Subject: Heavy multirotor for civil defence crews

We build special equipment for fire and rescue services and sell it through dealers, who also do the repairs. Our customers want a heavy electric multirotor drone with a drop box. They will use it to carry gear to people cut off by fire, flood or height. We expect to sell 120 a year.

It has to lift 10 kg. Up to 2 kg of that may be a package of 150 x 60 x 200 mm, released on command; a power failure must never release it. The rest hangs in the crews' payload frames, which fit two parallel 12 mm round rails, 244 mm apart, and take four M5 screws. The pilot needs a picture ahead and the distance to a wall up to 40 m away.

The stations already charge 22.8 V, 25 Ah packs (208 x 89 x 63 mm, 2.56 kg), so please use those. One charge should give 18 minutes in the air. Ready to fly without payload, it may weigh 35 kg, a lift for two people. Its rotors must stay within a 2.8 m circle, and it must pack into 1.4 x 1.4 m, 0.9 m high. Packing, unpacking and changing packs must need no tools.

If one motor fails, it must still land under control. It must survive landings at 1 m/s with full payload, and work in summer heat, dust and light showers. The crew must be able to cut rotor power without relying on the flight computer. A dealer should be able to replace a damaged rotor mounting with hand tools.

This is a premium product: reliability comes before price, but tooling has to pay at our numbers. We have a general machine shop, and the usual suppliers for castings, composites, plastics, rubber, sheet metal, electronics and finishing.

**Design reasoning**

**1. What the aircraft must carry**

My mass budget is 27.5 kg: 17.3 kg empty and 10.2 kg of packs. Adding up the aluminium pieces gives an estimate nearer 31.3 kg, so I size for 41.3 kg with payload.

- Flight: 230 N upward on each arm, the full thrust of its rotors.
- Landing at 1 m/s: 430 N on one rear payload eye. The payload hangs 70 mm behind the centre, so the rear rail takes (122 + 70) / 244 = 79%, or 39 N an eye at rest. The landing case is therefore about 11 g. The same factor gives 41.3 x 9.81 x 11 / 4 = 1.1 kN a leg on average.
- Drop box: 60 N on its door, which is 2 kg at full thrust. For an instant, the landing case puts 2 x 9.81 x 11 = 216 N on it. The link then pulls 110 x 216 / 60 = 396 N on the servo's shaft, which must be checked for it.

**2. Eight rotors on four arms**

Eight 812 mm rotors in one ring would span 2.93 m even with their discs touching, which breaks the 2.8 m circle. Six would fit, but need six arms to spread. With one motor dead, the opposite one must idle, which leaves four carrying 10.3 kgf each.

I put two rotors on each of four arms, one above and one below. The motor axes lie on a 1,650 mm diagonal, so the tips span 1,650 + 812 = 2,462 mm. If a motor stops, only its partner has to rise to 41.3 / 4 = 10.3 kgf, against a maximum of 14.5. The price is that the lower rotor works in the upper one's wash. I estimate 23.4 kgf a pair, or 94 / 41.3 = 2.3 times the weight.

Hovering takes an estimated 5.7 kW. At about 2,650 rpm and 85% motor efficiency that is 2.2 N m a motor, against 2.5 rated. A lone partner needs roughly twice that, against 5 N m peak, so the crew must land at once. At 41.3 kg a rear one needs about 2 x 2.5 = 5.0 N m, which leaves no margin. Its torque outside the wash must be measured, and a stronger motor chosen if it stays so high.

**3. Arms that fold without unplugging**

Plug-off arms would mean eight power pairs and four signal leads to mate at every call-out. I fold each arm sideways by 90° instead, 334 mm from the centre, and let its leads bend in a 12 mm throat on the hinge axis.

Thrust puts 230 x 0.491 = 113 N m on the hinge. Two 8 mm stainless pins, one above the leads and one below, share it through bushes centred 18 mm apart. That is 6.3 kN a pin, or 125 MPa in shear and 6,300 x 3 / 50.3 = 376 MPa in bending, without counting any help from the lock. Annealed 420 steel yields near 345 MPa, so the pins must be specified hardened.

The lock is a collar on an M42 x 2 thread. Its cone, 3.8° a side, draws over the fork's tips and takes up the play. Folded, the same collar runs home against a flat on the fork. Nine turns by hand free it.

The arm tube is 7075, 35 x 1.5 mm. Just outside its sleeve it sees 230 x 325 / 1,268 = 59 MPa.

The blades fold too. At 3,900 rpm each pulls about 2 kN on its pivot (0.065 kg at 0.19 m). A 6 mm shoulder screw held in both hub and hub plate takes this in double shear, at 35 MPa.

**4. Two thin plates as the body**

At the root the arm's moment is 230 x 0.596 = 137 N m. A single plate, bent over a 54 mm root block's width at 300 MPa, would have to be about 7 mm thick and weigh 3.8 kg before cut-outs. Two 2 mm plates in 7075, 46 mm apart, weigh about 2.0 kg and turn the moment into 137 / 0.048 = 2.9 kN in each plate. A 5 mm dowel at each plate can take that shear at 145 MPa.

Carbon laminate of the same thickness would save about 0.9 kg here, as it weighs 1.55 g/cm³ against 2.8. Aluminium stays under the limit and takes reamed holes directly, so I spend the mass.

**5. Power, and a way to cut it**

Four packs, two in series by two in parallel, give 45.6 V and 2.28 kWh. Each string has its own switch and 150 A fuse. Hovering draws about 125 A at the budgeted 37.5 kg with payload, and 125 x (41.3 / 37.5)^1.5 = 144 A at 41.3 kg. That is close under one fuse, and low packs draw more: below 6,590 / 150 = 44 V they pass its rating. Its time curve must be checked, with a larger fuse if it can't last, and a landing on one string must be tested.

Each switch conducts only while its enable line is live. The line runs from a receiver through a latching stop button, and no flight computer lies in it. If both switches shared one line, losing it in flight would stop every rotor. Each therefore has a line of its own, with its own receiver, 5 V supply and contact in the stop button, so that one failure leaves a string to land on. Each receiver has one aerial, and a jumper passes on to each what the other hears. With only one of them wired to the flight controller, a single failure could take a string and the pilot's control together. Each therefore has its own signal lead, and the flight controller is set to follow whichever receiver still works.

The packs lie under a dome held by two thumb screws. The antenna masts fold outward, so the dome lifts straight off.

**6. A door that holds without power**

A servo acting directly on the hinge would have to hold 60 x 0.0455 = 2.7 N m, more than its 2.2 N m stall torque, and would let go when power failed. I use a 24 mm crank and a 76 mm link. Shut, the crank rests nearly 10° past dead centre against a stop, and the load presses it there. Lifting the load back over centre needs an estimated 0.45 N m, against 0.7 rated.

A rebound or vibration could lift the door and carry the crank back over centre. Two leaf springs in the front bay therefore press the door down with about 5 N each, 90 mm from its hinge, and so hold the crank on its stop. They add 0.45 x (10 x 90) / (60 x 45.5) = 0.15 N m, which brings the servo to 0.60. I estimate that they keep the 0.12 kg door down against 16 g.

The door is the whole floor and hinges behind the chute. The chute is 167 x 72 x 220 mm, loaded through a hatch. Camera and rangefinder look forward from a separate bay.

**7. Legs and payload rails**

The legs stand 244 mm apart so that the 12 mm rails bolt to clamps on them. A frame hung at mid-rail would put 860 x 395 / 4 = 85 N m into a rail, or 624 MPa. I therefore put the M5 eyes in the rail ends, 17 mm from the bolts. The moment falls to 7.3 N m, and the eye sees about 65 MPa. The 7.7 mm spigot behind it sees most, 7,300 / 44.8 = 163 MPa, against a yield of 276 for 6061-T6.

The legs are 7075 tube, 30 x 1 mm, leaning 22°. Even without their braces they would see about 360 MPa in the landing case, at the highest rivet hole, which 6061 would not stand. Rubber sleeves carry the skids.

**8. Making 120 a year**

- Plates, trays, box and door springs: laser-cut, and bent where needed. Dowel holes are reamed.
- Forks, tongues, collars, pins and leg sockets: turned, then milled where needed. Collars are to be hard anodised so that thread and cone don't gall; the model still has plain black anodising.
- Root blocks, pod halves, hubs and leg clamps: milled. The pod halves also cool the speed controllers.
- Arms, legs, skids, braces and rails: sawn tube, drilled in jigs.
- Dome (ABS) and lower shell (ASA): vacuum-formed over raised tools, with 4° and 5° of draft. Injection tools this large would not pay.
- Arm boots and skid sleeves: moulded EPDM.
- Bought: motors, blades, speed controllers, packs, avionics, servo, mast mounts and standard hardware.

**9. Assembly and service**

1. Fit root blocks, posts, pillars and switches to the bottom plate, then the distribution board and flight controller.
2. Add the lower shell and leg sockets, and close the top plate.
3. Bond and bolt the legs and skids; fit braces and rails.
4. Build the box and clamp it to the front brace and rail.
5. Build each arm complete, push it into its root block and tighten three screws.
6. Fit deck electronics, battery tray, packs, dome and masts. Propellers go on last.

To change an arm, a dealer removes dome, packs and tray, pulls two power plugs and a signal plug, and undoes the same three screws.

**10. Check against the brief**

| Target | Verdict |
|---|---|
| 10 kg payload, 12 mm rails at 244 mm, M5 | Met by calculation, but the rear motors' heat is to be tested, and the buyer must confirm that the frames' screws fit eyes 361 mm apart along each rail |
| 2 kg package, 150 x 60 x 200 mm | Met: chute 167 x 72 x 220 mm |
| Box stays shut without power | Met while the load presses down; to be tested for rebound and vibration, against which two springs hold the crank on its stop |
| Picture and 40 m ranging ahead | Met: camera and 50 m rangefinder |
| 18 minutes | Met only at the budgeted 37.5 kg, by estimate: 1.71 of 2.28 kWh at 5.7 kW, but 6.6 x 0.3 = 1.98 kWh at 41.3 kg. With the usual fifth left in the packs, that mass flies only 1.82 x 60 / 6.6 = 16.5 minutes, so weight must come off |
| 35 kg | Met on the 31.3 kg estimate; to be weighed |
| 2.8 m circle | Met: 2.46 m |
| Packed 1.4 x 1.4 x 0.9 m | Met: 1.26 x 1.26 x 0.80 m |
| No tools for packing or packs | Met |
| Landing with one motor out | To be tested; the thrust is there, the torque margin isn't shown |
| Landing at 1 m/s | To be drop-tested |
| Heat, dust, showers | To be tested, with knuckles covered and board coated |
| Power cut without flight computer | Met |
| Rotor mounting changed with hand tools | Met |
| Cost | Not costed; quotes must show whether the forming and rubber tools pay at 120 a year |

Weak spots still to be solved: the hinge knuckles are open to dust and need covers, and the lower shell is only a splash guard that drains, so the board above it needs a coating. Neither is in the model yet. The legs are bonded, so a bent one means replacing more than the tube. The full payload moves the centre of mass back by up to 10 x 70 / 41.3 = 17 mm, which the rear rotors must carry. Their axes lie 583 mm behind the centre, so at 41.3 kg their motors give about 2.2 x 41.3 / 37.5 x (1 + 17 / 583) = 2.5 N m. That is all they are rated for, and their heat in a long hover must be tested. Should they run too hot, motors of a higher rating are needed.

design.py (build123d, millimetres) builds the pieces and their assembly, and ends with product, the parts list, where each made piece names the folder of its shop programs. Its other words: bodies: what moves as one, the first standing still; joins: how the copies of a body hold; joints: a tree, each at 0 in the pose drawn; stops: copies that meet at the end of a range; loops: pins that close a linkage; cables: drawn only; order: each copy with the way it comes from, and how far; show: about six seconds of the product at work; carries: the load of its use; yearly: how many are made in a year; spec: the ratings, loads, sizes and flows of such a product; drives: what moves each axis; tools: tool points with their payload; balances: it walks, flies, swims or balances. Part 1 of 4:

FILE: design.py
"""Civil defence multirotor: four folding arms, eight coaxial rotors with folding blades, a drop box under the body."""

import math
from functools import cache

from build123d import *


# ---- Layout
DIAGONAL = 1650
ARM_Z = 550  # the arms' axes above the floor
ARM_ANGLES = (45, 135, 225, 315)
TUBE_PLAY = 0.3  # bond line round a tube, on the diameter; it takes up the scatter of drawn tube
LEAD_IN = 0.5
CLEAR = {3: 3.4, 4: 4.5, 5: 5.5}  # clearance holes
PITCH = {3: 0.5, 4: 0.7, 5: 0.8, 8: 0.75, 12: 0.75, 16: 1}
CLINCH_HOLE = {3: 4.2, 4: 5.4}  # for nuts and standoffs
RIVET_D, RIVET_HOLE, RIVET_BULB, RIVET_MANDREL, RIVET_HEAD = 3.2, 3.3, 4.6, 2, (6.7, 0.45, 1.3)
SHEET, BEND_R = 1.5, 1.5  # all bent pieces but the door and the servo's bracket

# ---- Centre frame
PLATE_T, PLATE_GAP = 2, 46
DECK_HALF, DECK_CORNER, DECK_R = 224, 268, 30  # to the sides, to the cut corners, and the radius between them
BELLY_HALF, BELLY_CORNER = 211, 255
BELLY_Z = ARM_Z - PLATE_GAP / 2 - PLATE_T  # underside of the bottom plate
DECK_Z = ARM_Z + PLATE_GAP / 2 + PLATE_T  # top of the top plate
HATCH = (170, 150, 25)  # opening over the flight controller
BELLY_WINDOW, BELLY_WINDOW_AT, REAR_WINDOW, REAR_WINDOW_AT = (104, 104, 16), 134, (112, 56, 16), (0, 158)
FRONT_SLOT, FRONT_SLOTS_AT, REAR_SLOT, REAR_SLOT_AT = (70, 14, 6), [(56, -128), (-46, -128)], (40, 28, 6), (0, 180)  # cable ways
EDGING_T, EDGING_LIP, KEY_HOLE = 1, 2, 9.5  # a key reaches the leg sockets' screws through the top plate
DECK_WINDOW, DECK_WINDOW_AT = (76, 104, 14), 145
BLOCK_AT, BLOCK_L, BLOCK_W, BLOCK_EDGE = 206, 46, 54, 2  # root block
BLOCK_BORE, BLOCK_LIP, BLOCK_LIP_D = 36, 3, 28
BLOCK_HOLES = [(x, y) for x in (6, 40) for y in (-21, 21)]
BLOCK_TAP, BLOCK_WAIST, BLOCK_WAIST_R = 10, 20.5, 16
BLOCK_SLIT, PINCH_SCREWS, PINCH_Y, PINCH_TAP, PINCH_HEAD_HOLE = 3, (17, 29), 22.5, 12, 8  # two screws draw the block shut on the fork's shank
ROOT_SCREW, DOWEL_AT = 33, 8  # from the block's inner face
DOWEL_D, DOWEL_L, DOWEL_PRESS, DOWEL_PLAY = 5, 12, 0.02, 0.05  # ISO 2338 m6; each takes a plate's shear with one end, and clocks the arm with the other
POST_W, POST_TAP = 12, 12  # side posts
PILLAR_D, PILLAR_AT = 10, (130, 70)

# ---- Lower shell
SHELL_HALF, SHELL_CORNER, SHELL_WALL, SHELL_DRAFT, SHELL_EDGE = 221, 265, 1.5, 5, 6
SHELL_SPACER, SHELL_SCREW_AT, SHELL_SCREW_HOLE, WASHER = 5, (85, 185), 4, (3.2, 9, 0.8)  # washers ISO 7093
SHELL_Z = BELLY_Z - SHELL_SPACER - SHELL_WALL
SHELL_H = DECK_Z - PLATE_T - SHELL_Z - 0.3  # its trimmed rim stays clear of the top plate
BOOT, GROMMET, LEAD_GROMMET = (40, 35, 44, 2), (10, 7, 14, 2), (5, 3, 8, 1.5)  # hole, bore, flange and its thickness
GROMMET_HOLE, SOCKET_HOLE, SWITCH_HOLE = GROMMET[0], 50, 12.2  # the shell is a splash guard, and drains round the leg sockets
TIE_BUNDLE, TIE_LEAD, TIE_STRAP, TIE_HEAD = 6, 2.8, (2.5, 1), (5, 4.7, 3.6)  # behind a grommet, it takes the pull off the box's leads
TIE_DEPTH, LEAD_TIE_DEPTH = (SHELL_WALL + size[3] + TIE_HEAD[1] / 2 for size in (GROMMET, LEAD_GROMMET))
SWITCH_SEAL, SWITCH_OUT = 2, 1.45  # the button's seal, free and squeezed
SWITCH_X, MAST_LEAD_DROP, BOX_LEAD_AT, SERVO_LEAD_AT = 60, 6, (36, -100), (-104, 10)
STOP_D, STOP_COLLAR, STOP_HEAD, STOP_RISE, STOP_TRAVEL, STOP_NECK, STOP_DEEP, STOP_NUT = 16, (20, 5), (30, 14), 27, 4, 9.5, 28, 4  # stop button in the rear wall
STOP_SEAL, STOP_OUT, STOP_PANEL = 1.5, 1.15, 2  # its seal, free and squeezed, and the panel that its nut is drawn for
AERIAL_AT, AERIAL_D, AERIAL_L, AERIAL_STUD = (140, 30), 16, 32, 8  # four stubs under the belly, M8 x 0.75

# ---- Dome
DOME_WALL, DOME_DRAFT, DOME_SKIRT = 1.8, 4, 42
DOME_CROWN = [(220, 49), (217, 57), (211, 67), (200, 78), (185, 90), (169, 103), (152, 115), (132, 124), (110, 129), (85, 132), (58, 134)]  # half width, height
GASKET_T, GASKET_W, GASKET_SQUEEZE = 4, 9, 1.3
DOME_Z = DECK_Z + GASKET_T - GASKET_SQUEEZE
TAB_W, TAB_UP, TAB_KNEE, TAB_TAIL = 26, 33, 6, 10  # above the rim, its bend below the rim, its end below the screw
TAB_SCREWS = (12, 25)  # above the rim
TAB_Y = DECK_HALF + TAB_KNEE * math.tan(math.radians(DOME_DRAFT))
STUD_L = 15
POST_AT = TAB_Y - STUD_L - POST_W / 2

# ---- Arm fold; lengths count from the pin
FOLD_AT, FOLD_ANGLE, FOLD_PLAY = 334, 90, 0.1
PIN_D, PIN_PLAY, PIN_L, PIN_HEAD, KEEPER_AT = 8, 0.03, 15.5, (20, 2), 7  # one pin above the leads and one below, on the arm's axis
KNUCKLE_D, KNUCKLE_TO, CROWN, HEEL_R, TONGUE_T = 48, 8, 22, 20, 24
CONE_FROM, CONE_TO, CONE_BASE, CONE_D = 16, 28, 44, 42.4  # under 4 degrees a side: it locks itself
TONGUE_D = CONE_BASE - 0.4  # clear of the collar, whose cone squeezes the fork's tips onto the tongue's flats
FLANK_FROM = -26  # a flat on the fork's side, as far from the pin as the cone: folded, the collar runs home against it and locks the arm
BUSH_D, BUSH_L = 10, 6
THROAT = TONGUE_T - 2 * BUSH_L  # between the tongue's ears the leads bend round the pins' axis, and none is drawn out
SHANK_D, SHANK_BORE, WIRE_BORE, WIRE_MOUTH = BLOCK_BORE - 0.05, 25, 20, 23  # an XT60 plug passes
SHANK_END, KEY_SLOT = BLOCK_AT + BLOCK_LIP - FOLD_AT, 8
NECK_FROM, NECK_TO, SHANK_BORE_TO = -40, -28, -32
THREAD_D, THREAD_PITCH, RELIEF_FROM, THREAD_FROM, THREAD_TO = 42, 2, 30, 34, 62  # M42 x 2
FLATS_TO = 33  # clear of the fork's tips as they swing
SLEEVE_D, SLEEVE_END, SLEEVE_BORE, SLEEVE_BORE_FROM, TUBE_FROM = 39, 166, 32, 42, 106
ARM_RIVETS = (136, 156)
COLLAR_D, COLLAR_L, COLLAR_GRIP, COLLAR_TAIL_D, COLLAR_THREAD_FROM, COLLAR_THREAD_TO = 50, 60, 42, 46, 17, 46
COLLAR_RELIEF, COLLAR_BORE = 4, SLEEVE_D + 0.3
DRAG_CORD, DRAG_GROOVE, DRAG_AT = 2, (42.4, 2.7), 54  # an O-ring, squeezed 15%: its drag of about 1 N m keeps the collar from creeping, and grit from the thread
FLUTES, FLUTE_R, FLUTE_DEPTH = 12, 8, 1
COLLAR_TURNS, COLLAR_OFF = 9, 15  # turns until it frees the fork, and until it is off its thread
ARM_D, ARM_WALL = 35, 1.5
ARM_GRIP = (SLEEVE_D - ARM_D) / 2 + ARM_WALL  # of its rivets

# ---- Pod; lengths count from the rotors' axis
POD_D, POD_H, POD_WALL, POD_FLOOR, POD_SPLIT, POD_FLAT, POD_FILLET = 92, 38, 2, 4, 0.25, 40, 5.5
CLAMP_END, CLAMP_R, CLAMP_HALF, CLAMP_EAR, CLAMP_FILLET = -104, 21.5, 30, 8, 8.5
CLAMP_SCREWS, CLAMP_SCREW_Y, CLAMP_SPOT, PEG_X = (-94, -58), 24.5, 8, -76
ARM_END = -42
ARM_L = DIAGONAL / 2 + ARM_END - FOLD_AT - TUBE_FROM
PAD_W, PAD_FROM, PAD_H = 30, 26, 5  # the speed controller's seats
POD_SHAFT_HOLE, PHASE_HOLE, PHASE_X = 20, 13, -32
LAMP_SLOT, LAMP_LENS, LAMP_Z = (34, 9), (42, 13, 6), 15
ESC_SIZE, ESC_BASE, ESC_SCREW_Y, ESC_SOCKETS = (35, 80, 19), 2, 33, [(8, 0), (0, 22)]  # CAN in and out

# ---- Motor 8318, its inside
MOTOR_D, MOTOR_H, MOTOR_BASE_D, MOTOR_BASE_T, MOTOR_PCD = 92, 42, 80, 5, 40  # base: 4 x M4 on PCD 40
STATOR_D, STATOR_H, STATOR_Z, SLOTS, POLES = 83, 18, 9, 36, 40
MOTOR_TUBE_D, MOTOR_TUBE_H, BELL_Z, BELL_TOP, BELL_WALL = 30, 30, 6, 36, 2
SHAFT_D, BEARING_D, BEARING_W, BEARING_Z = 15, 24, 5, (2, 25)  # 6802
SEAT_D, PILOT_D, PILOT_H, PROP_PCD = 34, 10, 3, 23  # propeller seat: 4 x M4 on PCD 23

# ---- Propeller, 32 x 11 inch
PROP_D, PIVOT_AT, PIVOT_D, PIVOT_L, BLADE_SWING = 812, 32, 6, 16, 90
HUB_T, HUB_GAP, HUB_W, HUB_END_R = 4, 8, 32, 10
PIVOT_PLAY = 0.05  # alike in hub and hub plate: both bolts go in at the scatter of the holes' distance, and the spin lays them upright against both pieces
EYE_R, EYE_T, EYE_BUSH, BLADE_SHANK, SHIM_T, TRAILING_EDGE, CAMBER = 13, 6.4, (6.03, 10), 22, 1, 0.8, 0.04
NUT_WASHER = (5.3, 10, 1)  # ISO 7089; it seats on the pivot's shoulder, so the nut doesn't pinch the blade
DISC = (6.2, 12.5, 0.5, 0.6)  # disc spring DIN 2093 B: bore, outside, strip and working height; 0.85 high when free, so it presses with 285 N
EYE_DRAFT = EYE_T / 2 * math.tan(math.radians(1))
BLADE_Z = POD_H + MOTOR_H + HUB_T + SHIM_T + EYE_T / 2
BLADE_ROWS = [  # from the pivot: chord, thickness, pitch angle, and how far the shank has become an aerofoil
    (0, BLADE_SHANK, 5.8, 0, 0), (16, BLADE_SHANK, 5.8, 0, 0), (36, 29, 5.7, 8, 0.35), (55, 47, 5.4, 17, 0.8), (80, 64, 5, 20, 1), (110, 70, 4.6, 17.5, 1), (150, 67, 4.3, 14, 1),
    (200, 59, 3.8, 11, 1), (250, 50, 3.2, 9, 1), (300, 40, 2.7, 7.7, 1), (340, 30, 2.2, 6.9, 1), (PROP_D / 2 - PIVOT_AT, 15, 1.6, 6.3, 1)]
ROTOR_POSE = [(93, 0), (-23, 19), (56, -11), (120, 0), (45, 7), (129, 0), (52, 11), (112, -31)]
ROTOR_SENSE = (1, -1, -1, 1, 1, -1, -1, 1)  # upper and lower of each arm; 1 is anticlockwise from above

# ---- Landing gear
TRACK, LEG_Y, LEG_LEAN, LEG_D, LEG_WALL = 756, 122, 22, 30, 1
SKID_D, SKID_WALL, SKID_L, SKID_SLEEVE_D, SKID_SLEEVE_L, SKID_SLEEVE_END = 25, 1.2, 668, 34, 125, 6
SKID_Z, SKID_SLEEVE_BORE = SKID_SLEEVE_D / 2, SKID_D - 1
LEG_SPAN = (BELLY_Z - SKID_Z) / math.cos(math.radians(LEG_LEAN))  # from the skid's axis to the bottom plate
BOSS_D, BOSS_BOLT = 33.5, 20  # sockets and tees; the bolt from the boss's mouth
TEE_W, TEE_L, TEE_UNDER, TEE_R, TEE_SEAT, TEE_H = 34, 40, 15, 15, 16, 54
SOCKET_D, SOCKET_HEAD, SOCKET_SEAT, SOCKET_L, SOCKET_TAP = 44, 24, 28, 68, 11
SOCKET_HOLES, SOCKET_RELIEF = [(-12, 0), (12, -11), (12, 11)], (9, 3)
LEG_L = LEG_SPAN - SOCKET_SEAT - TEE_SEAT
RING_D, RING_W, EAR_AT, EAR_T, EAR_TIP, EAR_GAP = 36, 14, 27, 4, 6, 6.2  # leg clamps: a rivet sets each on its leg, where it is bonded; their bolts pinch the braces' eyes
RING_GRIP = (RING_D - LEG_D) / 2 + LEG_WALL
EYE_FLAT, EYE_SHOULDER, EYE_RIM, SPIGOT_L = 6, 11, 2, 20  # brace and rail ends
SPRING_PIN, SPRING_PIN_AT = (2.5, 0.5, 0.3), 10  # ISO 8752: diameter, wall and slot; it clocks an end in its tube and backs the bond
LUG_AT, LUG_SHOULDER = 17, 24  # the payload is bolted to an M5 eye in each rail end, where a landing doesn't bend the rails
PAYLOAD_Y = 70
BRACE_D, BRACE_WALL, RAIL_D, RAIL_WALL = 16, 1, 12, 2
BRACE_Z, RAIL_Z, SIDE_BRACE_Z = 242, 392, 448

# ---- Box
BOX_W, BOX_FRONT, BOX_D, BOX_Z, BOX_H = 170, -107, 105, 177, 220
CHUTE_FROM, CHUTE_TO, BACK_H = 17, 89, 130  # a smooth chute of 167 x 72, 2.6 litres, between partition and back; it is loaded through the hatch above the back
FRONT_SEAM, REAR_SEAM, BOX_RELIEF, BOX_GAP = 8.5, 98.5, 6, 0.3  # the lines of the fasteners in the sides
FRONT_RIVETS, REAR_RIVETS, HATCH_SCREW = (30, 115, 200), (50, 120), 200
HANGER_X, HANGER_W, HANGER_WALL, HANGER_SLIT, HANGER_DROP, HANGER_JAW = 60, 12, 3, 3, 6, 8
CAMERA_AT, CAMERA_HOLE, CAMERA_SCREWS = (23, 113), 22, 16
RANGER_AT, RANGER_HOLE, RANGER_SCREWS = (72, 158), 12, 12
SENSOR_H, SENSOR_DEEP, LENS_OUT, SENSOR_LEAD_Y = 32, 13, 8, 7.5
DOOR_AXIS, DOOR_T, DOOR_GAP, DOOR_PLAY, DOOR_LIP, DOOR_EAR, DOOR_ANGLE = (REAR_SEAM, 9), 2, 1.5, 0.8, 8, 7, 85  # it hinges behind the chute
DOOR_SPACER, CRANK_SCREW = (3.2, 6, 3), (4, 3)  # the door turns on two spacers that are bolted to the sides, the link on a shoulder screw 4 x 3
DOOR_HALF, DOOR_BEARING = BOX_W / 2 + DOOR_PLAY + DOOR_T, DOOR_SPACER[1] + 0.2
DOOR_SPRING, SPRING_RIVET, SPRING_Z = (0.8, 10, 60, 20), 14, -0.5  # thickness, width, reach and top; two leaves press the door down, and so the crank onto its nose
CRANK_AXIS, CRANK_R, CRANK_SHUT, LINK_L, LEVER_R = (117, 82), 24, 65, 76, 32  # shut, the crank lies past its dead centre on a nose of the box, and holds without power
LINK_W, LINK_T, LINK_PLAY, LINK_PIN_L, NOSE = 9, 2.5, 0.05, 5, (8, 22)
SERVO_SIZE, SERVO_UP, SERVO_AXIS, SERVO_EARS, SERVO_HOLES = (40.4, 20, 36.7), 10, 10.1, (54.5, 2.5), (49.5, 10)  # standard servo
HORN_HUB, HORN_W, HORN_TOP, HORN_T = 12, 8, 17.5, 4.5
SERVO_X = HORN_TOP - DOOR_HALF
BRACKET_T, BRACKET_H, BRACKET_FOOT, BRACKET_RIM, BRACKET_STUD = 2.5, 72, 18, 5, (12, 20)  # it bears the link's pull, and keeps the crank on the nose

# ---- Masts
MAST_AT, MAST_EAR, MAST_D, MAST_WALL, MAST_L = (236, -50), 11, 8, 1.5, 182
FOOT_D, FOOT_H, FOOT_SEAT, FOOT_STUD, FOOT_BORE = 18, 38, 24, 8, 4
FOOT_PILOT, FOOT_FLAT, FOOT_PILOT_L, FOOT_RELIEF = 10, 4, 1.5, (6.8, 1.2)  # M8 x 0.75
FOOT_AXIS, FOOT_SLOT, FOOT_PIN, MAST_FOLD = 12, 9, 4, 90  # the masts fold outward, so that the dome lifts straight off
CUP_D, CUP_H, CUP_SEAT, CUP_NECK = 40, 20, 14, 12
ANTENNA_D, ANTENNA_H = 60, 14

# ---- Supply and avionics
PACK_SIZE, PACK_R, PACK_PITCH, PACK_GAP = (89, 208, 63), 4, 89.5, 4  # two pairs; the straps pass between them
TRAY_HALF, TRAY_LIP, TRAY_SPACER, TRAY_NOTCH, TRAY_WINDOW, MAT_T = (186, 109.5), 14, 8, 5, (66, 116, 12), 5
BUFFER_W, BUFFER_T = 4, 8
TRAY_Z = DECK_Z + TRAY_SPACER
PACK_Z = TRAY_Z + SHEET + MAT_T
PACK_X = sorted(s * ((PACK_GAP + PACK_SIZE[0]) / 2 + k * PACK_PITCH) for s in (1, -1) for k in range(2))
STRAP_W, STRAP_T, STRAP_Y = 25, 1.2, 45
PLUG_X, PLUG_Y, PLUG_SIZE, PLUG_SCREW, PLUG_FLANGE = (-103, -42, 42, 103), 150, (36, 18), 22.5, 6  # anti-spark, 10 mm contacts
BREAKER_AT, BREAKER_SIZE, BREAKER_SCREW, BREAKER_SOCKET = (28, 106), (54, 44, 26), 20, 16  # a main switch for each string of packs
BOARD_HALF, BOARD_CORNER, BOARD_T, BOARD_SCREW, BOARD_POST, BOARD_RISER = 72, 78, 2, 36, 10, 15
BOARD_Z = BELLY_Z + PLATE_T + BOARD_POST
OUTLET_AT, OUTLET_Y, OUTLET_L, OUTLET_POLE, OUTLET_PIN, TERMINAL_X, TERMINAL_Y = 67, 10, 30, 3.6, 2, (-24, -8, 8, 24), 60  # XT60 outlets, M6 terminals
TERMINAL_W, TERMINAL_PINS, TERMINAL_PITCH, TERMINAL_HOLE = 13, 5, 2.54, 1.475  # press-fit, 5 x 5 pins
HEADER_AT = {"radio": (-22, -63), "servo": (22, -63), "controller": (0, -63), "monitor": (0, 47)}  # keyed XH headers; servo and controller have one pin-out, so that either lead works in either
SHELF_HALF, FOAM_T, PILOT_SIZE = 41, 2, (53, 72, 17)
SHELF_Z = BOARD_Z + BOARD_T + BOARD_RISER
RADIO_AT, RADIO_SIZE = (-58, -166), (80, 56, 24)
BUS_HUB_AT, BUS_HUB_SIZE = (56, -166), (70, 50, 14)
MONITOR_AT, MONITOR_SIZE = (-52, 181), (55, 36, 14)
RECEIVER_AT, RECEIVER_SIZE = (48, 181), (46, 28, 12)
REAR_SOCKETS, SENSE_SOCKETS = [(k - 1.5) * 6.5 for k in range(4)], [(k - 1.5) * 12 for k in range(4)]

BASE = (Align.CENTER, Align.CENTER, Align.MIN)
TOP = (Align.CENTER, Align.CENTER, Align.MAX)
SIDES = (1, -1)
SIN_LEAN, COS_LEAN = math.sin(math.radians(LEG_LEAN)), math.cos(math.radians(LEG_LEAN))


# ======== Sketches
def outline(*corners):
    """A face through corners (x, y) or (x, y, radius)."""
    points, ends = [Vector(c[0], c[1]) for c in corners], []
    for k, corner in enumerate(corners):
        p, r = points[k], corner[2] if len(corner) > 2 else 0
        a, b = (points[k - 1] - p).normalized(), (points[(k + 1) % len(points)] - p).normalized()
        half = math.acos(max(-1, min(1, a.dot(b)))) / 2
        ends.append((p + a * r / math.tan(half), p + (a + b).normalized() * (r / math.sin(half) - r), p + b * r / math.tan(half)) if r else (p, None, p))
    edges = []
    for k, (start, middle, end) in enumerate(ends):
        if middle is not None:
            edges.append(Edge.make_three_point_arc(start, middle, end))
        edges.append(Edge.make_line(end, ends[(k + 1) % len(ends)][0]))
    face = Face(Wire(edges))
    return face if face.normal_at().Z > 0 else -face


def octagon(half, corner, radius):
    """A square with cut corners."""
    cut = corner * math.sqrt(2) - half
    return outline(*[(*turned(x, y, a), radius) for a in (0, 90, 180, 270) for x, y in ((half, cut), (cut, half))])


def turned(x, y, angle):
    c, s = math.cos(math.radians(angle)), math.sin(math.radians(angle))
    return x * c - y * s, x * s + y * c


def ahead(spot, length, angle):
    return tuple(a + b for a, b in zip(spot, turned(length, 0, angle)))


def bearing_of(start, end):
    return math.degrees(math.atan2(end[1] - start[1], end[0] - start[0]))


def elbow(pivot, arm, far, link):
    """The angle of an arm on the pivot whose end a link joins to the far spot; it lies to the left of the line between them."""
    span = math.dist(pivot, far)
    return bearing_of(pivot, far) + math.degrees(math.acos((arm ** 2 + span ** 2 - link ** 2) / (2 * arm * span)))


def four(x, y):
    return [(sx * x, sy * y) for sx in SIDES for sy in SIDES]


def lathe(profile):
    """The half section of a piece turned about z, from (diameter, z)."""
    return Plane.XZ * outline(*[(d / 2, *rest) for d, *rest in profile])


def lathe_x(profile):
    """The same about x, from (diameter, x)."""
    return outline(*[(x, d / 2) for d, x in profile])


def across(x, y, z, direction):
    """A place whose z points along the direction."""
    return Plane((x, y, z), z_dir=direction).location


def channel(half, depth, t=SHEET, r=BEND_R):
    """Section of a bent U, its back's outside on y = 0."""
    return outline((-half, depth), (-half, 0, r + t), (half, 0, r + t), (half, depth), (half - t, depth), (half - t, t, r), (t - half, t, r), (t - half, depth))


def tube(d, wall, length, holes=()):
    """A tube along z with cross holes (z, diameter, direction)."""
    with BuildPart() as part:
        with BuildSketch():
            Circle(d / 2)
            Circle(d / 2 - wall, mode=Mode.SUBTRACT)
        extrude(amount=length)
        for z, hole, direction in holes:
            with Locations(across(0, 0, z, direction)):
                Cylinder(hole / 2, 2 * d, mode=Mode.SUBTRACT)
    return part.part


# ======== Centre frame
BLOCK_SPOTS = [turned(BLOCK_AT + x, y, a) for a in ARM_ANGLES for x, y in BLOCK_HOLES]
BLOCK_WAIST_AT = (BLOCK_L / 2, -BLOCK_WAIST - BLOCK_WAIST_R)
ROOT_SPOTS, DOWEL_SPOTS = ([turned(BLOCK_AT + x, 0, a) for a in ARM_ANGLES] for x in (ROOT_SCREW, DOWEL_AT))
PINCH_SPOTS = [turned(BLOCK_AT + x, PINCH_Y, a) for a in ARM_ANGLES for x in PINCH_SCREWS]
POST_ANGLES = (270, 90, 0, 180)
POST_SPOTS = [turned(POST_AT, 0, a) for a in POST_ANGLES]
LEG_TOP = TRACK / 2 - LEG_SPAN * SIN_LEAN
LEG_SEATS = [(a, y) for a in (0, 180) for y in (-LEG_Y, LEG_Y)]
SOCKET_SPOTS = [turned(LEG_TOP + u, y + v, a) for a, y in LEG_SEATS for u, v in SOCKET_HOLES]
MAST_SPOTS = [(s * MAST_AT[0], MAST_AT[1]) for s in SIDES]
PLUG_SPOTS = [(x + s * PLUG_SCREW, PLUG_Y) for x in PLUG_X for s in SIDES]
BREAKER_PLACES = [(s * BREAKER_AT[0], BREAKER_AT[1]) for s in SIDES]
BREAKER_SPOTS = [(x + s * BREAKER_SCREW, y) for x, y in BREAKER_PLACES for s in SIDES]


def make_bottom_plate():
    with BuildPart() as plate:
        with BuildSketch():
            add(octagon(BELLY_HALF, BELLY_CORNER, DECK_R))
            with PolarLocations(BELLY_WINDOW_AT, 3, start_angle=180, angular_range=270):
                RectangleRounded(*BELLY_WINDOW, mode=Mode.SUBTRACT)
            with Locations(REAR_WINDOW_AT):
                RectangleRounded(*REAR_WINDOW, mode=Mode.SUBTRACT)
            for spots, d in ((BLOCK_SPOTS + POST_SPOTS + four(*PILLAR_AT), CLEAR[4]), (SOCKET_SPOTS, CLEAR[5]), (four(BOARD_SCREW, BOARD_SCREW) + BREAKER_SPOTS, CLEAR[3]),
                             (four(*SHELL_SCREW_AT), CLINCH_HOLE[3]), (DOWEL_SPOTS, DOWEL_D + DOWEL_PLAY)):
                with Locations(*spots):
                    Circle(d / 2, mode=Mode.SUBTRACT)
        extrude(amount=PLATE_T)
    return plate.part


def foot_pilot(play=0):
    """A mast foot's pilot; the flat, at +x, sets the way that the mast folds."""
    with BuildSketch() as pilot:
        Circle(FOOT_PILOT / 2 + play)
        with Locations((FOOT_FLAT + play, 0)):
            Rectangle(FOOT_PILOT, FOOT_PILOT, align=(Align.MIN, Align.CENTER), mode=Mode.SUBTRACT)
    return pilot.sketch


def make_top_plate():
    tip, root, pilot = MAST_AT[0] + MAST_EAR * math.sqrt(2), 3 * MAST_EAR, foot_pilot(0.15)
    with BuildPart() as plate:
        with BuildSketch():
            add(octagon(DECK_HALF, DECK_CORNER, DECK_R))
            for s in SIDES:  # an ear for each mast, its flanks at 45 degrees
                add(outline((s * (tip - root), MAST_AT[1] - root), (s * tip, MAST_AT[1], MAST_EAR), (s * (tip - root), MAST_AT[1] + root)))
            RectangleRounded(*HATCH, mode=Mode.SUBTRACT)
            with PolarLocations(DECK_WINDOW_AT, 2):
                RectangleRounded(*DECK_WINDOW, mode=Mode.SUBTRACT)
            for spots, size in ((FRONT_SLOTS_AT, FRONT_SLOT), ([REAR_SLOT_AT], REAR_SLOT)):
                with Locations(*spots):
                    RectangleRounded(*size, mode=Mode.SUBTRACT)
            with Locations(*[(x, PLUG_Y) for x in PLUG_X]):
                RectangleRounded(PLUG_SIZE[0] + 0.6, PLUG_SIZE[1] + 0.6, 1.5, mode=Mode.SUBTRACT)
            with Locations(*[Pos(*spot) * Rot(0, 0, 90 - 90 * s) for spot, s in zip(MAST_SPOTS, SIDES)]):
                add(pilot, mode=Mode.SUBTRACT)
            for spots, d in ((BLOCK_SPOTS + ROOT_SPOTS + POST_SPOTS + four(*PILLAR_AT), CLEAR[4]), (PLUG_SPOTS, CLEAR[3]), (SOCKET_SPOTS, KEY_HOLE), (PINCH_SPOTS, PINCH_HEAD_HOLE),
                             (DOWEL_SPOTS, DOWEL_D + DOWEL_PLAY)):
                with Locations(*spots):
                    Circle(d / 2, mode=Mode.SUBTRACT)
        extrude(amount=PLATE_T)
    return plate.part


def make_root_block():
    with BuildPart() as block:
        with BuildSketch(Plane.YZ):
            RectangleRounded(BLOCK_W, PLATE_GAP, BLOCK_EDGE)
        extrude(amount=BLOCK_L)
        revolve(lathe_x([(0, 0), (BLOCK_LIP_D, 0), (BLOCK_LIP_D, BLOCK_LIP), (BLOCK_BORE, BLOCK_LIP), (BLOCK_BORE, BLOCK_L - LEAD_IN), (BLOCK_BORE + 2 * LEAD_IN, BLOCK_L), (0, BLOCK_L)]), Axis.X, mode=Mode.SUBTRACT)
        with Locations(*[across(x, y, s * PLATE_GAP / 2, (0, 0, s)) for x, y in BLOCK_HOLES for s in SIDES]):
            Cylinder(4 / 2, BLOCK_TAP + 2, align=TOP, mode=Mode.SUBTRACT)
        with Locations(BLOCK_WAIST_AT):
            Cylinder(BLOCK_WAIST_R, PLATE_GAP, mode=Mode.SUBTRACT)
        with Locations((ROOT_SCREW, 0, 0)):
            Cylinder(CLEAR[4] / 2, PLATE_GAP, align=BASE, mode=Mode.SUBTRACT)
        with Locations((DOWEL_AT, 0, 0)):
            Cylinder((DOWEL_D - DOWEL_PRESS) / 2, PLATE_GAP, mode=Mode.SUBTRACT)
        Box(BLOCK_L, BLOCK_W, BLOCK_SLIT, align=(Align.MIN, Align.MIN, Align.CENTER), mode=Mode.SUBTRACT)
        with Locations(*[(x, PINCH_Y, -BLOCK_SLIT / 2) for x in PINCH_SCREWS]):
            Cylinder(CLEAR[4] / 2, PLATE_GAP, align=BASE, mode=Mode.SUBTRACT)
            Cylinder(4 / 2, PINCH_TAP + 2, align=TOP, mode=Mode.SUBTRACT)
    return block.part


def make_side_post():
    with BuildPart() as post:
        Box(POST_W, POST_W, PLATE_GAP)
        with Locations(*[across(0, 0, s * PLATE_GAP / 2, (0, 0, s)) for s in SIDES]):
            Cylinder(4 / 2, POST_TAP + 2, align=TOP, mode=Mode.SUBTRACT)
        Cylinder(4 / 2, POST_W, rotation=(0, 90, 0), mode=Mode.SUBTRACT)  # for the dome's stud
    return post.part


PILLAR_PROFILE = [(PILLAR_D - 2 * LEAD_IN, 0), (PILLAR_D, LEAD_IN), (PILLAR_D, PLATE_GAP - LEAD_IN), (PILLAR_D - 2 * LEAD_IN, PLATE_GAP)]


def make_pillar():
    with BuildPart() as pillar:
        revolve(lathe([(0, 0), *PILLAR_PROFILE, (0, PLATE_GAP)]), Axis.Z)
        with Locations(across(0, 0, 0, (0, 0, -1)), across(0, 0, PLATE_GAP, (0, 0, 1))):
            Cylinder(4 / 2, POST_TAP + 2, align=TOP, mode=Mode.SUBTRACT)
    return pillar.part


# ======== Lower shell and dome
def shell_body(inset, above=0):
    """The lower shell's outside, or with an inset its room."""
    slope, side = math.tan(math.radians(SHELL_DRAFT)), inset / math.cos(math.radians(SHELL_DRAFT))
    with BuildPart() as body:
        loft([Pos(0, 0, z) * octagon(*(v - side - slope * (SHELL_H - z) for v in (SHELL_HALF, SHELL_CORNER, DECK_R))) for z in (inset, SHELL_H + above)], ruled=True)
        fillet(body.faces().sort_by(Axis.Z)[0].edges(), SHELL_EDGE - inset)
    return body.part


def on_shell(rim, angle, y, z):
    """A place on the shell's sloping wall, its z pointing out; z counts from the floor of the shop."""
    x = rim - math.tan(math.radians(SHELL_DRAFT)) * (SHELL_Z + SHELL_H - z)
    return Rot(0, 0, angle) * Pos(x, y, z - SHELL_Z) * Rot(0, 90 + SHELL_DRAFT, 0)


BOOT_SEATS = [on_shell(SHELL_CORNER, a, 0, ARM_Z) for a in ARM_ANGLES]
STUD_SEATS = [on_shell(SHELL_HALF, a, 0, ARM_Z) for a in POST_ANGLES[:2]]
SWITCH_SEAT, STOP_SEAT = (on_shell(SHELL_HALF, 90, -s * SWITCH_X, ARM_Z) for s in SIDES)
LEAD_SEATS = [on_shell(SHELL_HALF, 90 - 90 * s, s * MAST_AT[1], ARM_Z - MAST_LEAD_DROP) for s in SIDES] + [across(*SERVO_LEAD_AT, 0, (0, 0, -1))]
GROMMET_SEATS = STUD_SEATS + [across(*BOX_LEAD_AT, 0, (0, 0, -1))]
AERIAL_SEATS = [across(x, y, 0, (0, 0, -1)) for x, y in four(*AERIAL_AT)]
SHELL_HOLES = [(BOOT_SEATS, BOOT[0]), (LEAD_SEATS, LEAD_GROMMET[0]), ([SWITCH_SEAT], SWITCH_HOLE), ([STOP_SEAT], STOP_D + 0.2), (GROMMET_SEATS, GROMMET_HOLE), (AERIAL_SEATS, 8.2),
               ([across(x, y, 0, (0, 0, -1)) for x, y in four(*SHELL_SCREW_AT)], SHELL_SCREW_HOLE),
               ([across(x, y, 0, (0, 0, -1)) for x, y in four(LEG_TOP + SHELL_SPACER * SIN_LEAN / COS_LEAN, LEG_Y)], SOCKET_HOLE)]


def make_lower_shell():
    outside, room = shell_body(0), shell_body(SHELL_WALL, 1)
    with BuildPart() as shell:
        add(outside)
        add(room, mode=Mode.SUBTRACT)
        for seats, d in SHELL_HOLES:
            with Locations(*seats):
                Cylinder(d / 2, 4 * SHELL_WALL, mode=Mode.SUBTRACT)
    return shell.part


def grommet(hole, bore, flange, lip):
    """In a wall from z = 0 down."""
    with BuildPart() as part:
        with Locations((0, 0, lip / 2), (0, 0, -SHELL_WALL - lip / 2)):
            Cylinder(flange / 2, lip)
        fillet(part.edges().filter_by(GeomType.CIRCLE), 0.4 * lip)
        Cylinder(hole / 2, SHELL_WALL, align=TOP)
        Hole(bore / 2)
        fillet(part.edges().filter_by(GeomType.CIRCLE).filter_by(lambda e: abs(e.radius - bore / 2) < 0.01), 0.2 * lip)
    return part.part


def make_arm_boot():
    """Its bore is smaller than the fork's shank, so that it seals."""
    return grommet(*BOOT)


def dome_body(inset, below=0):
    """The dome's outside, or with an inset its room: a drafted skirt, then the crown."""
    slope, ratio = math.tan(math.radians(DOME_DRAFT)), DECK_CORNER / DECK_HALF
    rows = [(DECK_HALF - slope * z, z) for z in (-below, DOME_SKIRT)] + DOME_CROWN
    sections = []
    for k, (half, z) in enumerate(rows):
        (h0, z0), (h1, z1) = rows[max(k - 1, 0)], rows[min(k + 1, len(rows) - 1)]
        lean = math.radians(DOME_DRAFT) if z <= DOME_SKIRT else math.atan2(h0 - h1, z1 - z0)
        out, down = (inset / math.cos(lean), 0) if z <= DOME_SKIRT else (inset * math.cos(lean), inset * math.sin(lean))
        sections.append(Pos(0, 0, z - down) * octagon(half - out, half * ratio - out, half * (DECK_R + max(z - DOME_SKIRT, 0) * 0.7) / DECK_HALF - out))
    with BuildPart() as body:
        loft(sections[:2], ruled=True)
        loft(sections[1:])
    return body.part


def on_dome(angle, z):
    """A place on the dome's skirt, its z pointing out."""
    return Rot(0, 0, angle) * Pos(DECK_HALF - z * math.tan(math.radians(DOME_DRAFT)), 0, z) * Rot(0, 90 - DOME_DRAFT, 0)


TAB_SEATS = [on_dome(a, z) for a in POST_ANGLES[:2] for z in TAB_SCREWS]


def make_dome():
    outside, room = dome_body(0), dome_body(DOME_WALL, 1)
    with BuildPart() as dome:
        add(outside)
        add(room, mode=Mode.SUBTRACT)
        with Locations(*TAB_SEATS):
            Cylinder(CLEAR[3] / 2, 4 * DOME_WALL, mode=Mode.SUBTRACT)
    return dome.part


TAB_DOWN = DOME_Z - TAB_KNEE - ARM_Z  # from the bend to the thumb screw
TAB_HOLES = [(z + TAB_KNEE) / math.cos(math.radians(DOME_DRAFT)) for z in TAB_SCREWS]


def make_dome_tab():
    """The bend's inner corner is the origin; x points away from the dome."""
    rise, knee = TAB_UP + TAB_KNEE, SHEET * math.tan(math.radians(DOME_DRAFT / 2))
    with BuildPart() as tab:
        with BuildSketch(Plane.XZ):
            add(outline((0, -TAB_DOWN - TAB_TAIL), (SHEET, -TAB_DOWN - TAB_TAIL), (SHEET, knee, BEND_R + SHEET), turned(SHEET, rise, DOME_DRAFT), turned(0, rise, DOME_DRAFT), (0, 0, BEND_R)))
        extrude(amount=TAB_W / 2, both=True)
        fillet(tab.edges().filter_by(lambda e: abs(e.length - SHEET) < 0.01), 3)
        with Locations(across(0, 0, -TAB_DOWN, (1, 0, 0))):
            Cylinder(CLEAR[4] / 2, 4 * SHEET, mode=Mode.SUBTRACT)
        with Locations(*[Rot(0, -DOME_DRAFT, 0) * across(0, 0, z, (1, 0, 0)) for z in TAB_HOLES]):
            Cylinder(CLEAR[3] / 2, 4 * SHEET, mode=Mode.SUBTRACT)
    return tab.part


def make_dome_gasket():
    with BuildPart() as gasket:
        with BuildSketch():
            add(octagon(DECK_HALF, DECK_CORNER, DECK_R))
            add(octagon(DECK_HALF - GASKET_W, DECK_CORNER - GASKET_W, DECK_R - GASKET_W), mode=Mode.SUBTRACT)
        extrude(amount=GASKET_T)
    return gasket.part


# ======== Arms
DRILL_POINT = 0.3  # of the diameter
FORK_PROFILE = [(SHANK_D - 2 * LEAD_IN, SHANK_END), (SHANK_D, SHANK_END + LEAD_IN), (SHANK_D, NECK_FROM), (KNUCKLE_D, NECK_TO), (KNUCKLE_D, KNUCKLE_TO), (CONE_BASE, KNUCKLE_TO + 4),
                (CONE_BASE, CONE_FROM), (CONE_D, CONE_TO)]
SLOT_ROOT, ROOT_TAP_AT = -HEEL_R - FOLD_PLAY / 2, BLOCK_AT + ROOT_SCREW - FOLD_AT
FROM_X = (Align.MIN, Align.CENTER, Align.CENTER)


def make_fork():
    bore = [(WIRE_MOUTH, CONE_TO), (WIRE_MOUTH, SLOT_ROOT), (WIRE_BORE, SLOT_ROOT - (WIRE_MOUTH - WIRE_BORE) * DRILL_POINT), (WIRE_BORE, SHANK_BORE_TO + (SHANK_BORE - WIRE_BORE) * DRILL_POINT),
            (SHANK_BORE, SHANK_BORE_TO), (SHANK_BORE, SHANK_END)]
    with BuildPart() as fork:
        revolve(lathe_x(FORK_PROFILE + bore), Axis.X)
        with Locations((SLOT_ROOT, 0, 0)):
            Box(2 * KNUCKLE_D, 2 * KNUCKLE_D, TONGUE_T + FOLD_PLAY, align=FROM_X, mode=Mode.SUBTRACT)
        with Locations(*[(NECK_FROM, 0, s * (CROWN + KNUCKLE_D / 2)) for s in SIDES], (FLANK_FROM, CONE_FROM + KNUCKLE_D / 2, 0)):
            Box(2 * KNUCKLE_D, KNUCKLE_D, KNUCKLE_D, align=FROM_X, mode=Mode.SUBTRACT)
        Cylinder(PIN_D / 2, KNUCKLE_D, mode=Mode.SUBTRACT)  # H7, both cheeks in line
        with Locations((KEEPER_AT, 0, 0)):
            Cylinder(3 / 2, KNUCKLE_D, mode=Mode.SUBTRACT)
        with Locations((SHANK_END, 0, 0)):
            Box(KEY_SLOT, DOWEL_D + DOWEL_PLAY, KNUCKLE_D, align=FROM_X, mode=Mode.SUBTRACT)
        with Locations((ROOT_TAP_AT, 0, 0)):
            Cylinder(4 / 2, SHANK_D, align=BASE, mode=Mode.SUBTRACT)
    return fork.part


PIN_PROFILE = [(PIN_D - PIN_PLAY - 2 * LEAD_IN, -PIN_L), (PIN_D - PIN_PLAY, LEAD_IN - PIN_L), (PIN_D - PIN_PLAY, 0), (PIN_HEAD[0], 0), PIN_HEAD]


def make_fold_pin():
    """A slip fit in the fork's cheek; a screw through its head keeps it in and from turning."""
    with BuildPart() as pin:
        revolve(lathe([(0, -PIN_L), *PIN_PROFILE, (0, PIN_HEAD[1])]), Axis.Z)
        with Locations((KEEPER_AT, 0, 0)):
            Hole(CLEAR[3] / 2)
    return pin.part


TONGUE_PROFILE = [(TONGUE_D, -HEEL_R), (TONGUE_D, CONE_FROM), (THREAD_D, CONE_TO), (THREAD_D, RELIEF_FROM), (SLEEVE_D, RELIEF_FROM), (SLEEVE_D, THREAD_FROM), (THREAD_D, THREAD_FROM),
                  (THREAD_D, THREAD_TO - (THREAD_D - SLEEVE_D) / 2), (SLEEVE_D, THREAD_TO), (SLEEVE_D, SLEEVE_END - LEAD_IN), (SLEEVE_D - 2 * LEAD_IN, SLEEVE_END)]
TONGUE_SEAT = [(ARM_D + TUBE_PLAY + 2 * LEAD_IN, SLEEVE_END), (ARM_D + TUBE_PLAY, SLEEVE_END - LEAD_IN), (ARM_D + TUBE_PLAY, TUBE_FROM), (SLEEVE_BORE, TUBE_FROM)]
WIRE_TIP = CONE_FROM - WIRE_BORE * DRILL_POINT


def knuckle_waste():
    """What is cut off the tongue's corner, so that it swings about the pins and stops on its flank."""
    return outline((-HEEL_R, -HEEL_R), (-HEEL_R, HEEL_R, HEEL_R), (CONE_FROM + 1, HEEL_R), (CONE_TO, HEEL_R + 2), (CONE_TO, KNUCKLE_D), (-2 * HEEL_R, KNUCKLE_D), (-2 * HEEL_R, -HEEL_R))


def make_tongue():
    bore = [(SLEEVE_BORE, SLEEVE_BORE_FROM), (WIRE_BORE, SLEEVE_BORE_FROM), (WIRE_BORE, CONE_FROM), (0, WIRE_TIP), (0, -HEEL_R)]
    with BuildPart() as tongue:
        revolve(lathe_x(TONGUE_PROFILE + TONGUE_SEAT + bore), Axis.X)
        with Locations(*[(FLATS_TO, 0, s * (TONGUE_T + KNUCKLE_D) / 2) for s in SIDES]):
            Box(2 * FLATS_TO, 2 * KNUCKLE_D, KNUCKLE_D, align=(Align.MAX, Align.CENTER, Align.CENTER), mode=Mode.SUBTRACT)
        with BuildSketch(Plane.YZ.offset(CONE_FROM)):
            with Locations(((KNUCKLE_D - WIRE_BORE) / 2, 0)):
                SlotOverall(KNUCKLE_D, THROAT)
        extrude(amount=-CONE_FROM - HEEL_R, mode=Mode.SUBTRACT)
        extrude(knuckle_waste(), TONGUE_T, both=True, mode=Mode.SUBTRACT)
        Cylinder(BUSH_D / 2, KNUCKLE_D, mode=Mode.SUBTRACT)  # H7, for the bushes
        with Locations(*[across(x, 0, 0, (0, 1, 0)) for x in ARM_RIVETS]):
            Cylinder(RIVET_HOLE / 2, KNUCKLE_D, mode=Mode.SUBTRACT)
    return tongue.part


COLLAR_PROFILE = [(COLLAR_D - 2, 0), (COLLAR_D, 1), (COLLAR_D, COLLAR_GRIP), (COLLAR_TAIL_D, COLLAR_L)]
COLLAR_MOUTH = [(CONE_D, COLLAR_THREAD_FROM), (CONE_D, CONE_TO - CONE_FROM), (CONE_BASE, 0)]
COLLAR_GROOVES = [(CONE_D, COLLAR_THREAD_TO, COLLAR_THREAD_TO + COLLAR_RELIEF), (DRAG_GROOVE[0], *(DRAG_AT - s * DRAG_GROOVE[1] / 2 for s in SIDES))]  # diameter, from and to
FLUTE_AT = COLLAR_D / 2 - FLUTE_DEPTH + FLUTE_R


def make_lock_collar():
    with BuildPart() as collar:
        revolve(lathe(COLLAR_PROFILE + [(COLLAR_BORE, COLLAR_L), (COLLAR_BORE, COLLAR_THREAD_TO), (THREAD_D, COLLAR_THREAD_TO), (THREAD_D, COLLAR_THREAD_FROM)] + COLLAR_MOUTH), Axis.Z)
        for d, start, end in COLLAR_GROOVES:
            with Locations((0, 0, start)):
                Cylinder(d / 2, end - start, align=BASE, mode=Mode.SUBTRACT)
        with PolarLocations(FLUTE_AT, FLUTES):
            Cylinder(FLUTE_R, COLLAR_L, align=BASE, mode=Mode.SUBTRACT)
    return collar.part


ARM_HOLES = [(x - TUBE_FROM, RIVET_HOLE, (0, 1, 0)) for x in ARM_RIVETS] + [(ARM_L + PEG_X - ARM_END, 4.1, (1, 0, 0))]


def make_arm_tube():
    return tube(ARM_D, ARM_WALL, ARM_L, ARM_HOLES)


def pod_plan(inset=0):
    """The pod seen from above: round, with a flat for the lamp."""
    with BuildSketch() as plan:
        Circle(POD_D / 2 - inset)
        with Locations((POD_FLAT - inset, 0)):
            Rectangle(POD_D, POD_D, align=(Align.MIN, Align.CENTER), mode=Mode.SUBTRACT)
        fillet(plan.vertices().group_by(Axis.X)[-1], 4 * POD_FILLET - inset)
    return plan.sketch


def pod_floor_plan():
    """The pod's room between the speed controller's two seats."""
    room = pod_plan(POD_WALL)
    with BuildSketch() as plan:
        add(room)
        with Locations(*[(0, s * (PAD_FROM + POD_D / 2)) for s in SIDES]):
            RectangleRounded(PAD_W, POD_D, 2, mode=Mode.SUBTRACT)
        fillet(plan.vertices().filter_by(lambda v: abs(abs(v.X) - PAD_W / 2) < 0.01 and abs(v.Y) > PAD_FROM + 3), POD_FILLET)
    return plan.sketch


def pod_base_plan():
    """The pod with its tube clamp, seen from above."""
    pod = pod_plan()
    with BuildSketch() as plan:
        add(pod)
        Rectangle(-CLAMP_END, 2 * CLAMP_HALF, align=(Align.MAX, Align.CENTER))
        fillet(plan.vertices().filter_by(lambda v: abs(abs(v.Y) - CLAMP_HALF) < 0.01 and CLAMP_END < v.X < 0), CLAMP_FILLET)
    return plan.sketch


def clamp_section():
    """The tube clamp seen along the arm: a hump between two ears."""
    with BuildSketch() as section:
        Circle(CLAMP_R)
        Rectangle(2 * CLAMP_HALF + 2, 2 * CLAMP_EAR)
        fillet(section.vertices().filter_by(lambda v: abs(abs(v.Y) - CLAMP_EAR) < 0.01 and abs(v.X) < CLAMP_R), CLAMP_FILLET)
    return section.sketch


MOTOR_HOLES = [turned(MOTOR_PCD / 2, 0, a) for a in ARM_ANGLES]
ESC_SEAT = POD_H - POD_FLOOR - PAD_H


def make_pod_half():
    """The upper half; turned over, it is the lower one."""
    base, cup, room, floor, hump = pod_base_plan(), pod_plan(), pod_plan(POD_WALL), pod_floor_plan(), clamp_section()
    with BuildPart() as pod:
        extrude(Pos(0, 0, POD_SPLIT) * base, CLAMP_R - POD_SPLIT)
        with BuildSketch(Plane.YZ.offset(CLAMP_END)):
            Rectangle(POD_D, POD_D)
            add(hump, mode=Mode.SUBTRACT)
        extrude(amount=-CLAMP_END - POD_D / 2 - 1, mode=Mode.SUBTRACT)
        extrude(Pos(0, 0, POD_SPLIT) * cup, POD_H - POD_SPLIT)
        extrude(room, ESC_SEAT, mode=Mode.SUBTRACT)
        extrude(floor, POD_H - POD_FLOOR, mode=Mode.SUBTRACT)
        Cylinder(ARM_D / 2, -CLAMP_END, rotation=(0, -90, 0), align=BASE, mode=Mode.SUBTRACT)
        with BuildSketch(Plane.YZ.offset(POD_FLAT)):
            with Locations((0, LAMP_Z)):
                SlotOverall(*LAMP_SLOT)
        extrude(amount=-2 * POD_WALL, mode=Mode.SUBTRACT)
        with Locations(*[(x, s * CLAMP_SCREW_Y, CLAMP_EAR) for x in CLAMP_SCREWS for s in SIDES]):
            Cylinder(CLAMP_SPOT / 2, CLAMP_R, align=BASE, mode=Mode.SUBTRACT)
        for spots, d in (([(x, CLAMP_SCREW_Y) for x in CLAMP_SCREWS] + MOTOR_HOLES, CLEAR[4]), ([(x, -CLAMP_SCREW_Y) for x in CLAMP_SCREWS] + [(PEG_X, 0)], 4),
                         ([(0, s * ESC_SCREW_Y) for s in SIDES], 3), ([(0, 0)], POD_SHAFT_HOLE), ([(PHASE_X, 0)], PHASE_HOLE)):
            with Locations(*spots):
                Cylinder(d / 2, POD_H, align=BASE, mode=Mode.SUBTRACT)
    return pod.part


# ======== Propellers
PROP_HOLES = [turned(PROP_PCD / 2, 0, a) for a in ARM_ANGLES]
HUB_STOP = PIVOT_AT - BLADE_SHANK / 2 - 0.1  # the boss's horns, on which a folded blade stops


def hub_plan():
    with BuildSketch() as plan:
        Rectangle(2 * HUB_STOP, HUB_W)
        with Locations(*[(s * PIVOT_AT, 0) for s in SIDES]):
            Circle(HUB_END_R)
        for s in SIDES:
            add(outline((s * HUB_STOP, -HUB_W / 2), (s * (PIVOT_AT + HUB_END_R / 2), -HUB_END_R * math.sqrt(3) / 2), (s * (PIVOT_AT + HUB_END_R / 2), HUB_END_R * math.sqrt(3) / 2), (s * HUB_STOP, HUB_W / 2)))
    return plan.sketch


def hub_boss_plan():
    with BuildSketch() as plan:
        Rectangle(2 * HUB_STOP, HUB_W)
        with Locations(*[(s * PIVOT_AT, 0) for s in SIDES]):
            Circle(EYE_R + 0.5, mode=Mode.SUBTRACT)
    return plan.sketch


HUB_HOLES = [([(0, 0)], PILOT_D), (PROP_HOLES, CLEAR[4]), ([(s * PIVOT_AT, 0) for s in SIDES], PIVOT_D + PIVOT_PLAY)]


def make_hub():
    plan, boss = hub_plan(), hub_boss_plan()
    with BuildPart() as hub:
        extrude(plan, HUB_T)
        extrude(boss, HUB_T + HUB_GAP)
        for spots, d in HUB_HOLES:
            with Locations(*spots):
                Hole(d / 2)
    return hub.part


def make_hub_plate():
    plan = hub_plan()
    with BuildPart() as plate:
        extrude(plan, HUB_T)
        for spots, d in HUB_HOLES:
            with Locations(*spots):
                Hole(d / 2)
    return plate.part

def blade_row(x):
    """The row at x, on curves that pass through the given rows and never overshoot them."""
    rates = [[(v - u) / (b[0] - a[0]) for u, v in zip(a, b)] for a, b in zip(BLADE_ROWS, BLADE_ROWS[1:])]
    slopes = [rates[0], *([2 * p * q / (p + q) if p * q > 0 else 0 for p, q in zip(a, b)] for a, b in zip(rates, rates[1:])), rates[-1]]
    k = sum(row[0] < x for row in BLADE_ROWS[1:-1])
    step = BLADE_ROWS[k + 1][0] - BLADE_ROWS[k][0]
    t = (x - BLADE_ROWS[k][0]) / step
    return [a + (b - a) * t * t * (3 - 2 * t) + step * t * (1 - t) * (p * (1 - t) - q * t) for a, b, p, q in zip(*BLADE_ROWS[k:k + 2], *slopes[k:k + 2])]


BLADE_STATIONS = [blade_row(BLADE_ROWS[-1][0] * k / 44) for k in range(45)]


def camber_point(row, u, sense):
    """A point of a blade section's middle line; u runs from 0 at the leading edge to 1."""
    x, chord, thick, angle, foil = row
    ahead = (0.5 - 0.08 * foil - u) * chord
    return Vector(x, sense * ahead * math.cos(math.radians(angle)), ahead * math.sin(math.radians(angle)) + 4 * CAMBER * foil * chord * u * (1 - u))


def blade_points(row, sense):
    """A flat oval at the shank, a cambered aerofoil further out: from the trailing edge round underneath, and back over the top."""
    thick, foil, points = row[2], row[4], []
    edge = TRAILING_EDGE * foil + (1 - foil) * thick / 3
    for k in range(-10, 11):
        u = (1 - math.cos(math.pi * k / 10)) / 2
        oval, wing = math.sqrt(1 - (2 * u - 1) ** 4), 2.6 * math.sqrt(u) * (1 - u)
        half = ((thick - edge / 2) * (foil * wing + (1 - foil) * oval) + edge * u) / 2
        points.append(camber_point(row, u, sense) + Vector(0, 0, math.copysign(half, k)))
    return points


def blade_section(row, sense):
    points = blade_points(row, sense)
    return Face(Wire([Edge.make_spline(points, parameters=list(range(len(points)))), Edge.make_line(points[-1], points[0])]))


def blade(sense):
    """A bought carbon blade; its eye holds a steel bush."""
    with BuildPart() as part:
        loft([blade_section(row, sense) for row in BLADE_STATIONS])
        revolve(lathe([(0, -EYE_T / 2), (2 * (EYE_R - EYE_DRAFT), -EYE_T / 2), (2 * EYE_R, 0), (2 * (EYE_R - EYE_DRAFT), EYE_T / 2), (0, EYE_T / 2)]).rotate(Axis.Z, 180), Axis.Z)
        Cylinder(EYE_BUSH[1] / 2, 2 * EYE_T, mode=Mode.SUBTRACT)
    return part.part


def make_blade_ccw():
    return blade(1)


def make_blade_cw():
    with BuildPart() as part:
        mirror(blade(1), Plane.XZ)
    return part.part


# ======== Landing gear; a leg's z runs up the leg, and its x points out
SOCKET_TOP = SOCKET_D / 2 * SIN_LEAN / COS_LEAN + 1
SOCKET_PROFILE = [(BOSS_D - 2 * LEAD_IN, -SOCKET_L), (BOSS_D, LEAD_IN - SOCKET_L), (BOSS_D, -SOCKET_HEAD - (SOCKET_D - BOSS_D) / 2), (SOCKET_D, -SOCKET_HEAD), (SOCKET_D, SOCKET_TOP)]
SOCKET_BORE = [(LEG_D + TUBE_PLAY, -SOCKET_SEAT), (LEG_D + TUBE_PLAY, LEAD_IN - SOCKET_L), (LEG_D + TUBE_PLAY + 2 * LEAD_IN, -SOCKET_L)]
SOCKET_FACE = Rot(0, LEG_LEAN, 0)  # the face that lies on the bottom plate
SOCKET_RELIEFS = [(BLOCK_SPOTS[0][0] - LEG_TOP, s * (BLOCK_SPOTS[0][1] - LEG_Y)) for s in SIDES]  # for the head of a root block's screw


def make_leg_socket():
    with BuildPart() as socket:
        revolve(lathe(SOCKET_PROFILE + [(0, SOCKET_TOP), (0, -SOCKET_SEAT)] + SOCKET_BORE), Axis.Z)
        split(bisect_by=Plane(SOCKET_FACE), keep=Keep.BOTTOM)
        with Locations(*[SOCKET_FACE * Pos(u, v) for u, v in SOCKET_HOLES]):
            Cylinder(5 / 2, SOCKET_TAP + 2.5, align=TOP, mode=Mode.SUBTRACT)
        with Locations(*[SOCKET_FACE * Pos(u, v) for u, v in SOCKET_RELIEFS]):
            Cylinder(SOCKET_RELIEF[0] / 2, SOCKET_RELIEF[1], align=TOP, mode=Mode.SUBTRACT)
        with Locations(across(0, 0, BOSS_BOLT - SOCKET_L, (0, 1, 0))):
            Cylinder(CLEAR[4] / 2, SOCKET_D, mode=Mode.SUBTRACT)
    return socket.part


def tee_section():
    return outline((-TEE_W / 2, TEE_SEAT), (-TEE_W / 2, -TEE_UNDER, TEE_R), (TEE_W / 2, -TEE_UNDER, TEE_R), (TEE_W / 2, TEE_SEAT))


def make_skid_tee():
    with BuildPart() as tee:
        extrude(Plane.XZ * tee_section(), TEE_L / 2, both=True)
        revolve(lathe([(LEG_D + TUBE_PLAY, TEE_SEAT), (BOSS_D, TEE_SEAT), (BOSS_D, TEE_H), (LEG_D + TUBE_PLAY + 2 * LEAD_IN, TEE_H), (LEG_D + TUBE_PLAY, TEE_H - LEAD_IN)]), Axis.Z)
        Cylinder((SKID_D + TUBE_PLAY) / 2, TEE_L, rotation=(90, 0, 0), mode=Mode.SUBTRACT)
        with Locations(across(0, 0, 0, (1, 0, 0)), across(0, 0, TEE_H - BOSS_BOLT, (0, 1, 0))):
            Cylinder(CLEAR[4] / 2, TEE_L, mode=Mode.SUBTRACT)
    return tee.part


def up_leg(z):
    """How far up the leg the clamp sits whose bolt is at the height z."""
    return (z - SKID_Z + EAR_AT * SIN_LEAN) / COS_LEAN


def bolt_x(z):
    return TRACK / 2 - EAR_AT * COS_LEAN - up_leg(z) * SIN_LEAN


SIDE_BRACE_UP = (SIDE_BRACE_Z - SKID_Z) / COS_LEAN
LEG_HOLES = [(z, CLEAR[4], (0, 1, 0)) for z in (TEE_H - BOSS_BOLT - TEE_SEAT, LEG_L + SOCKET_SEAT - SOCKET_L + BOSS_BOLT)]
LEG_HOLES += [(up_leg(z) - TEE_SEAT, RIVET_HOLE, (0, 1, 0)) for z in (BRACE_Z, RAIL_Z)] + [(SIDE_BRACE_UP - TEE_SEAT, RIVET_HOLE, (1, 0, 0))]  # for the clamps, each on the neutral axis of its brace's load
SKID_HOLES = [(SKID_L / 2 + s * LEG_Y, CLEAR[4], (1, 0, 0)) for s in SIDES]


def make_leg():
    return tube(LEG_D, LEG_WALL, LEG_L, LEG_HOLES)


def make_skid():
    return tube(SKID_D, SKID_WALL, SKID_L, SKID_HOLES)


def make_skid_sleeve():
    """The skid's end lies on z = 0; the bore is smaller than the tube, so that it grips."""
    mouth, bore = SKID_SLEEVE_END - SKID_SLEEVE_L, SKID_SLEEVE_BORE
    with BuildPart() as sleeve:
        revolve(lathe([(0, SKID_SLEEVE_END), (SKID_SLEEVE_D, SKID_SLEEVE_END, 10), (SKID_SLEEVE_D, mouth + 12), (SKID_D + 4, mouth), (bore, mouth), (bore, 0), (0, 0)]), Axis.Z)
    return sleeve.part


def leg_clamp_plan():
    with BuildSketch() as plan:
        Circle(RING_D / 2)
        Rectangle(EAR_AT + EAR_TIP, EAR_GAP + 2 * EAR_T, align=(Align.MAX, Align.CENTER))
        fillet(plan.vertices().filter_by(lambda v: -RING_D / 2 < v.X < 0), 3.5)
    return plan.sketch
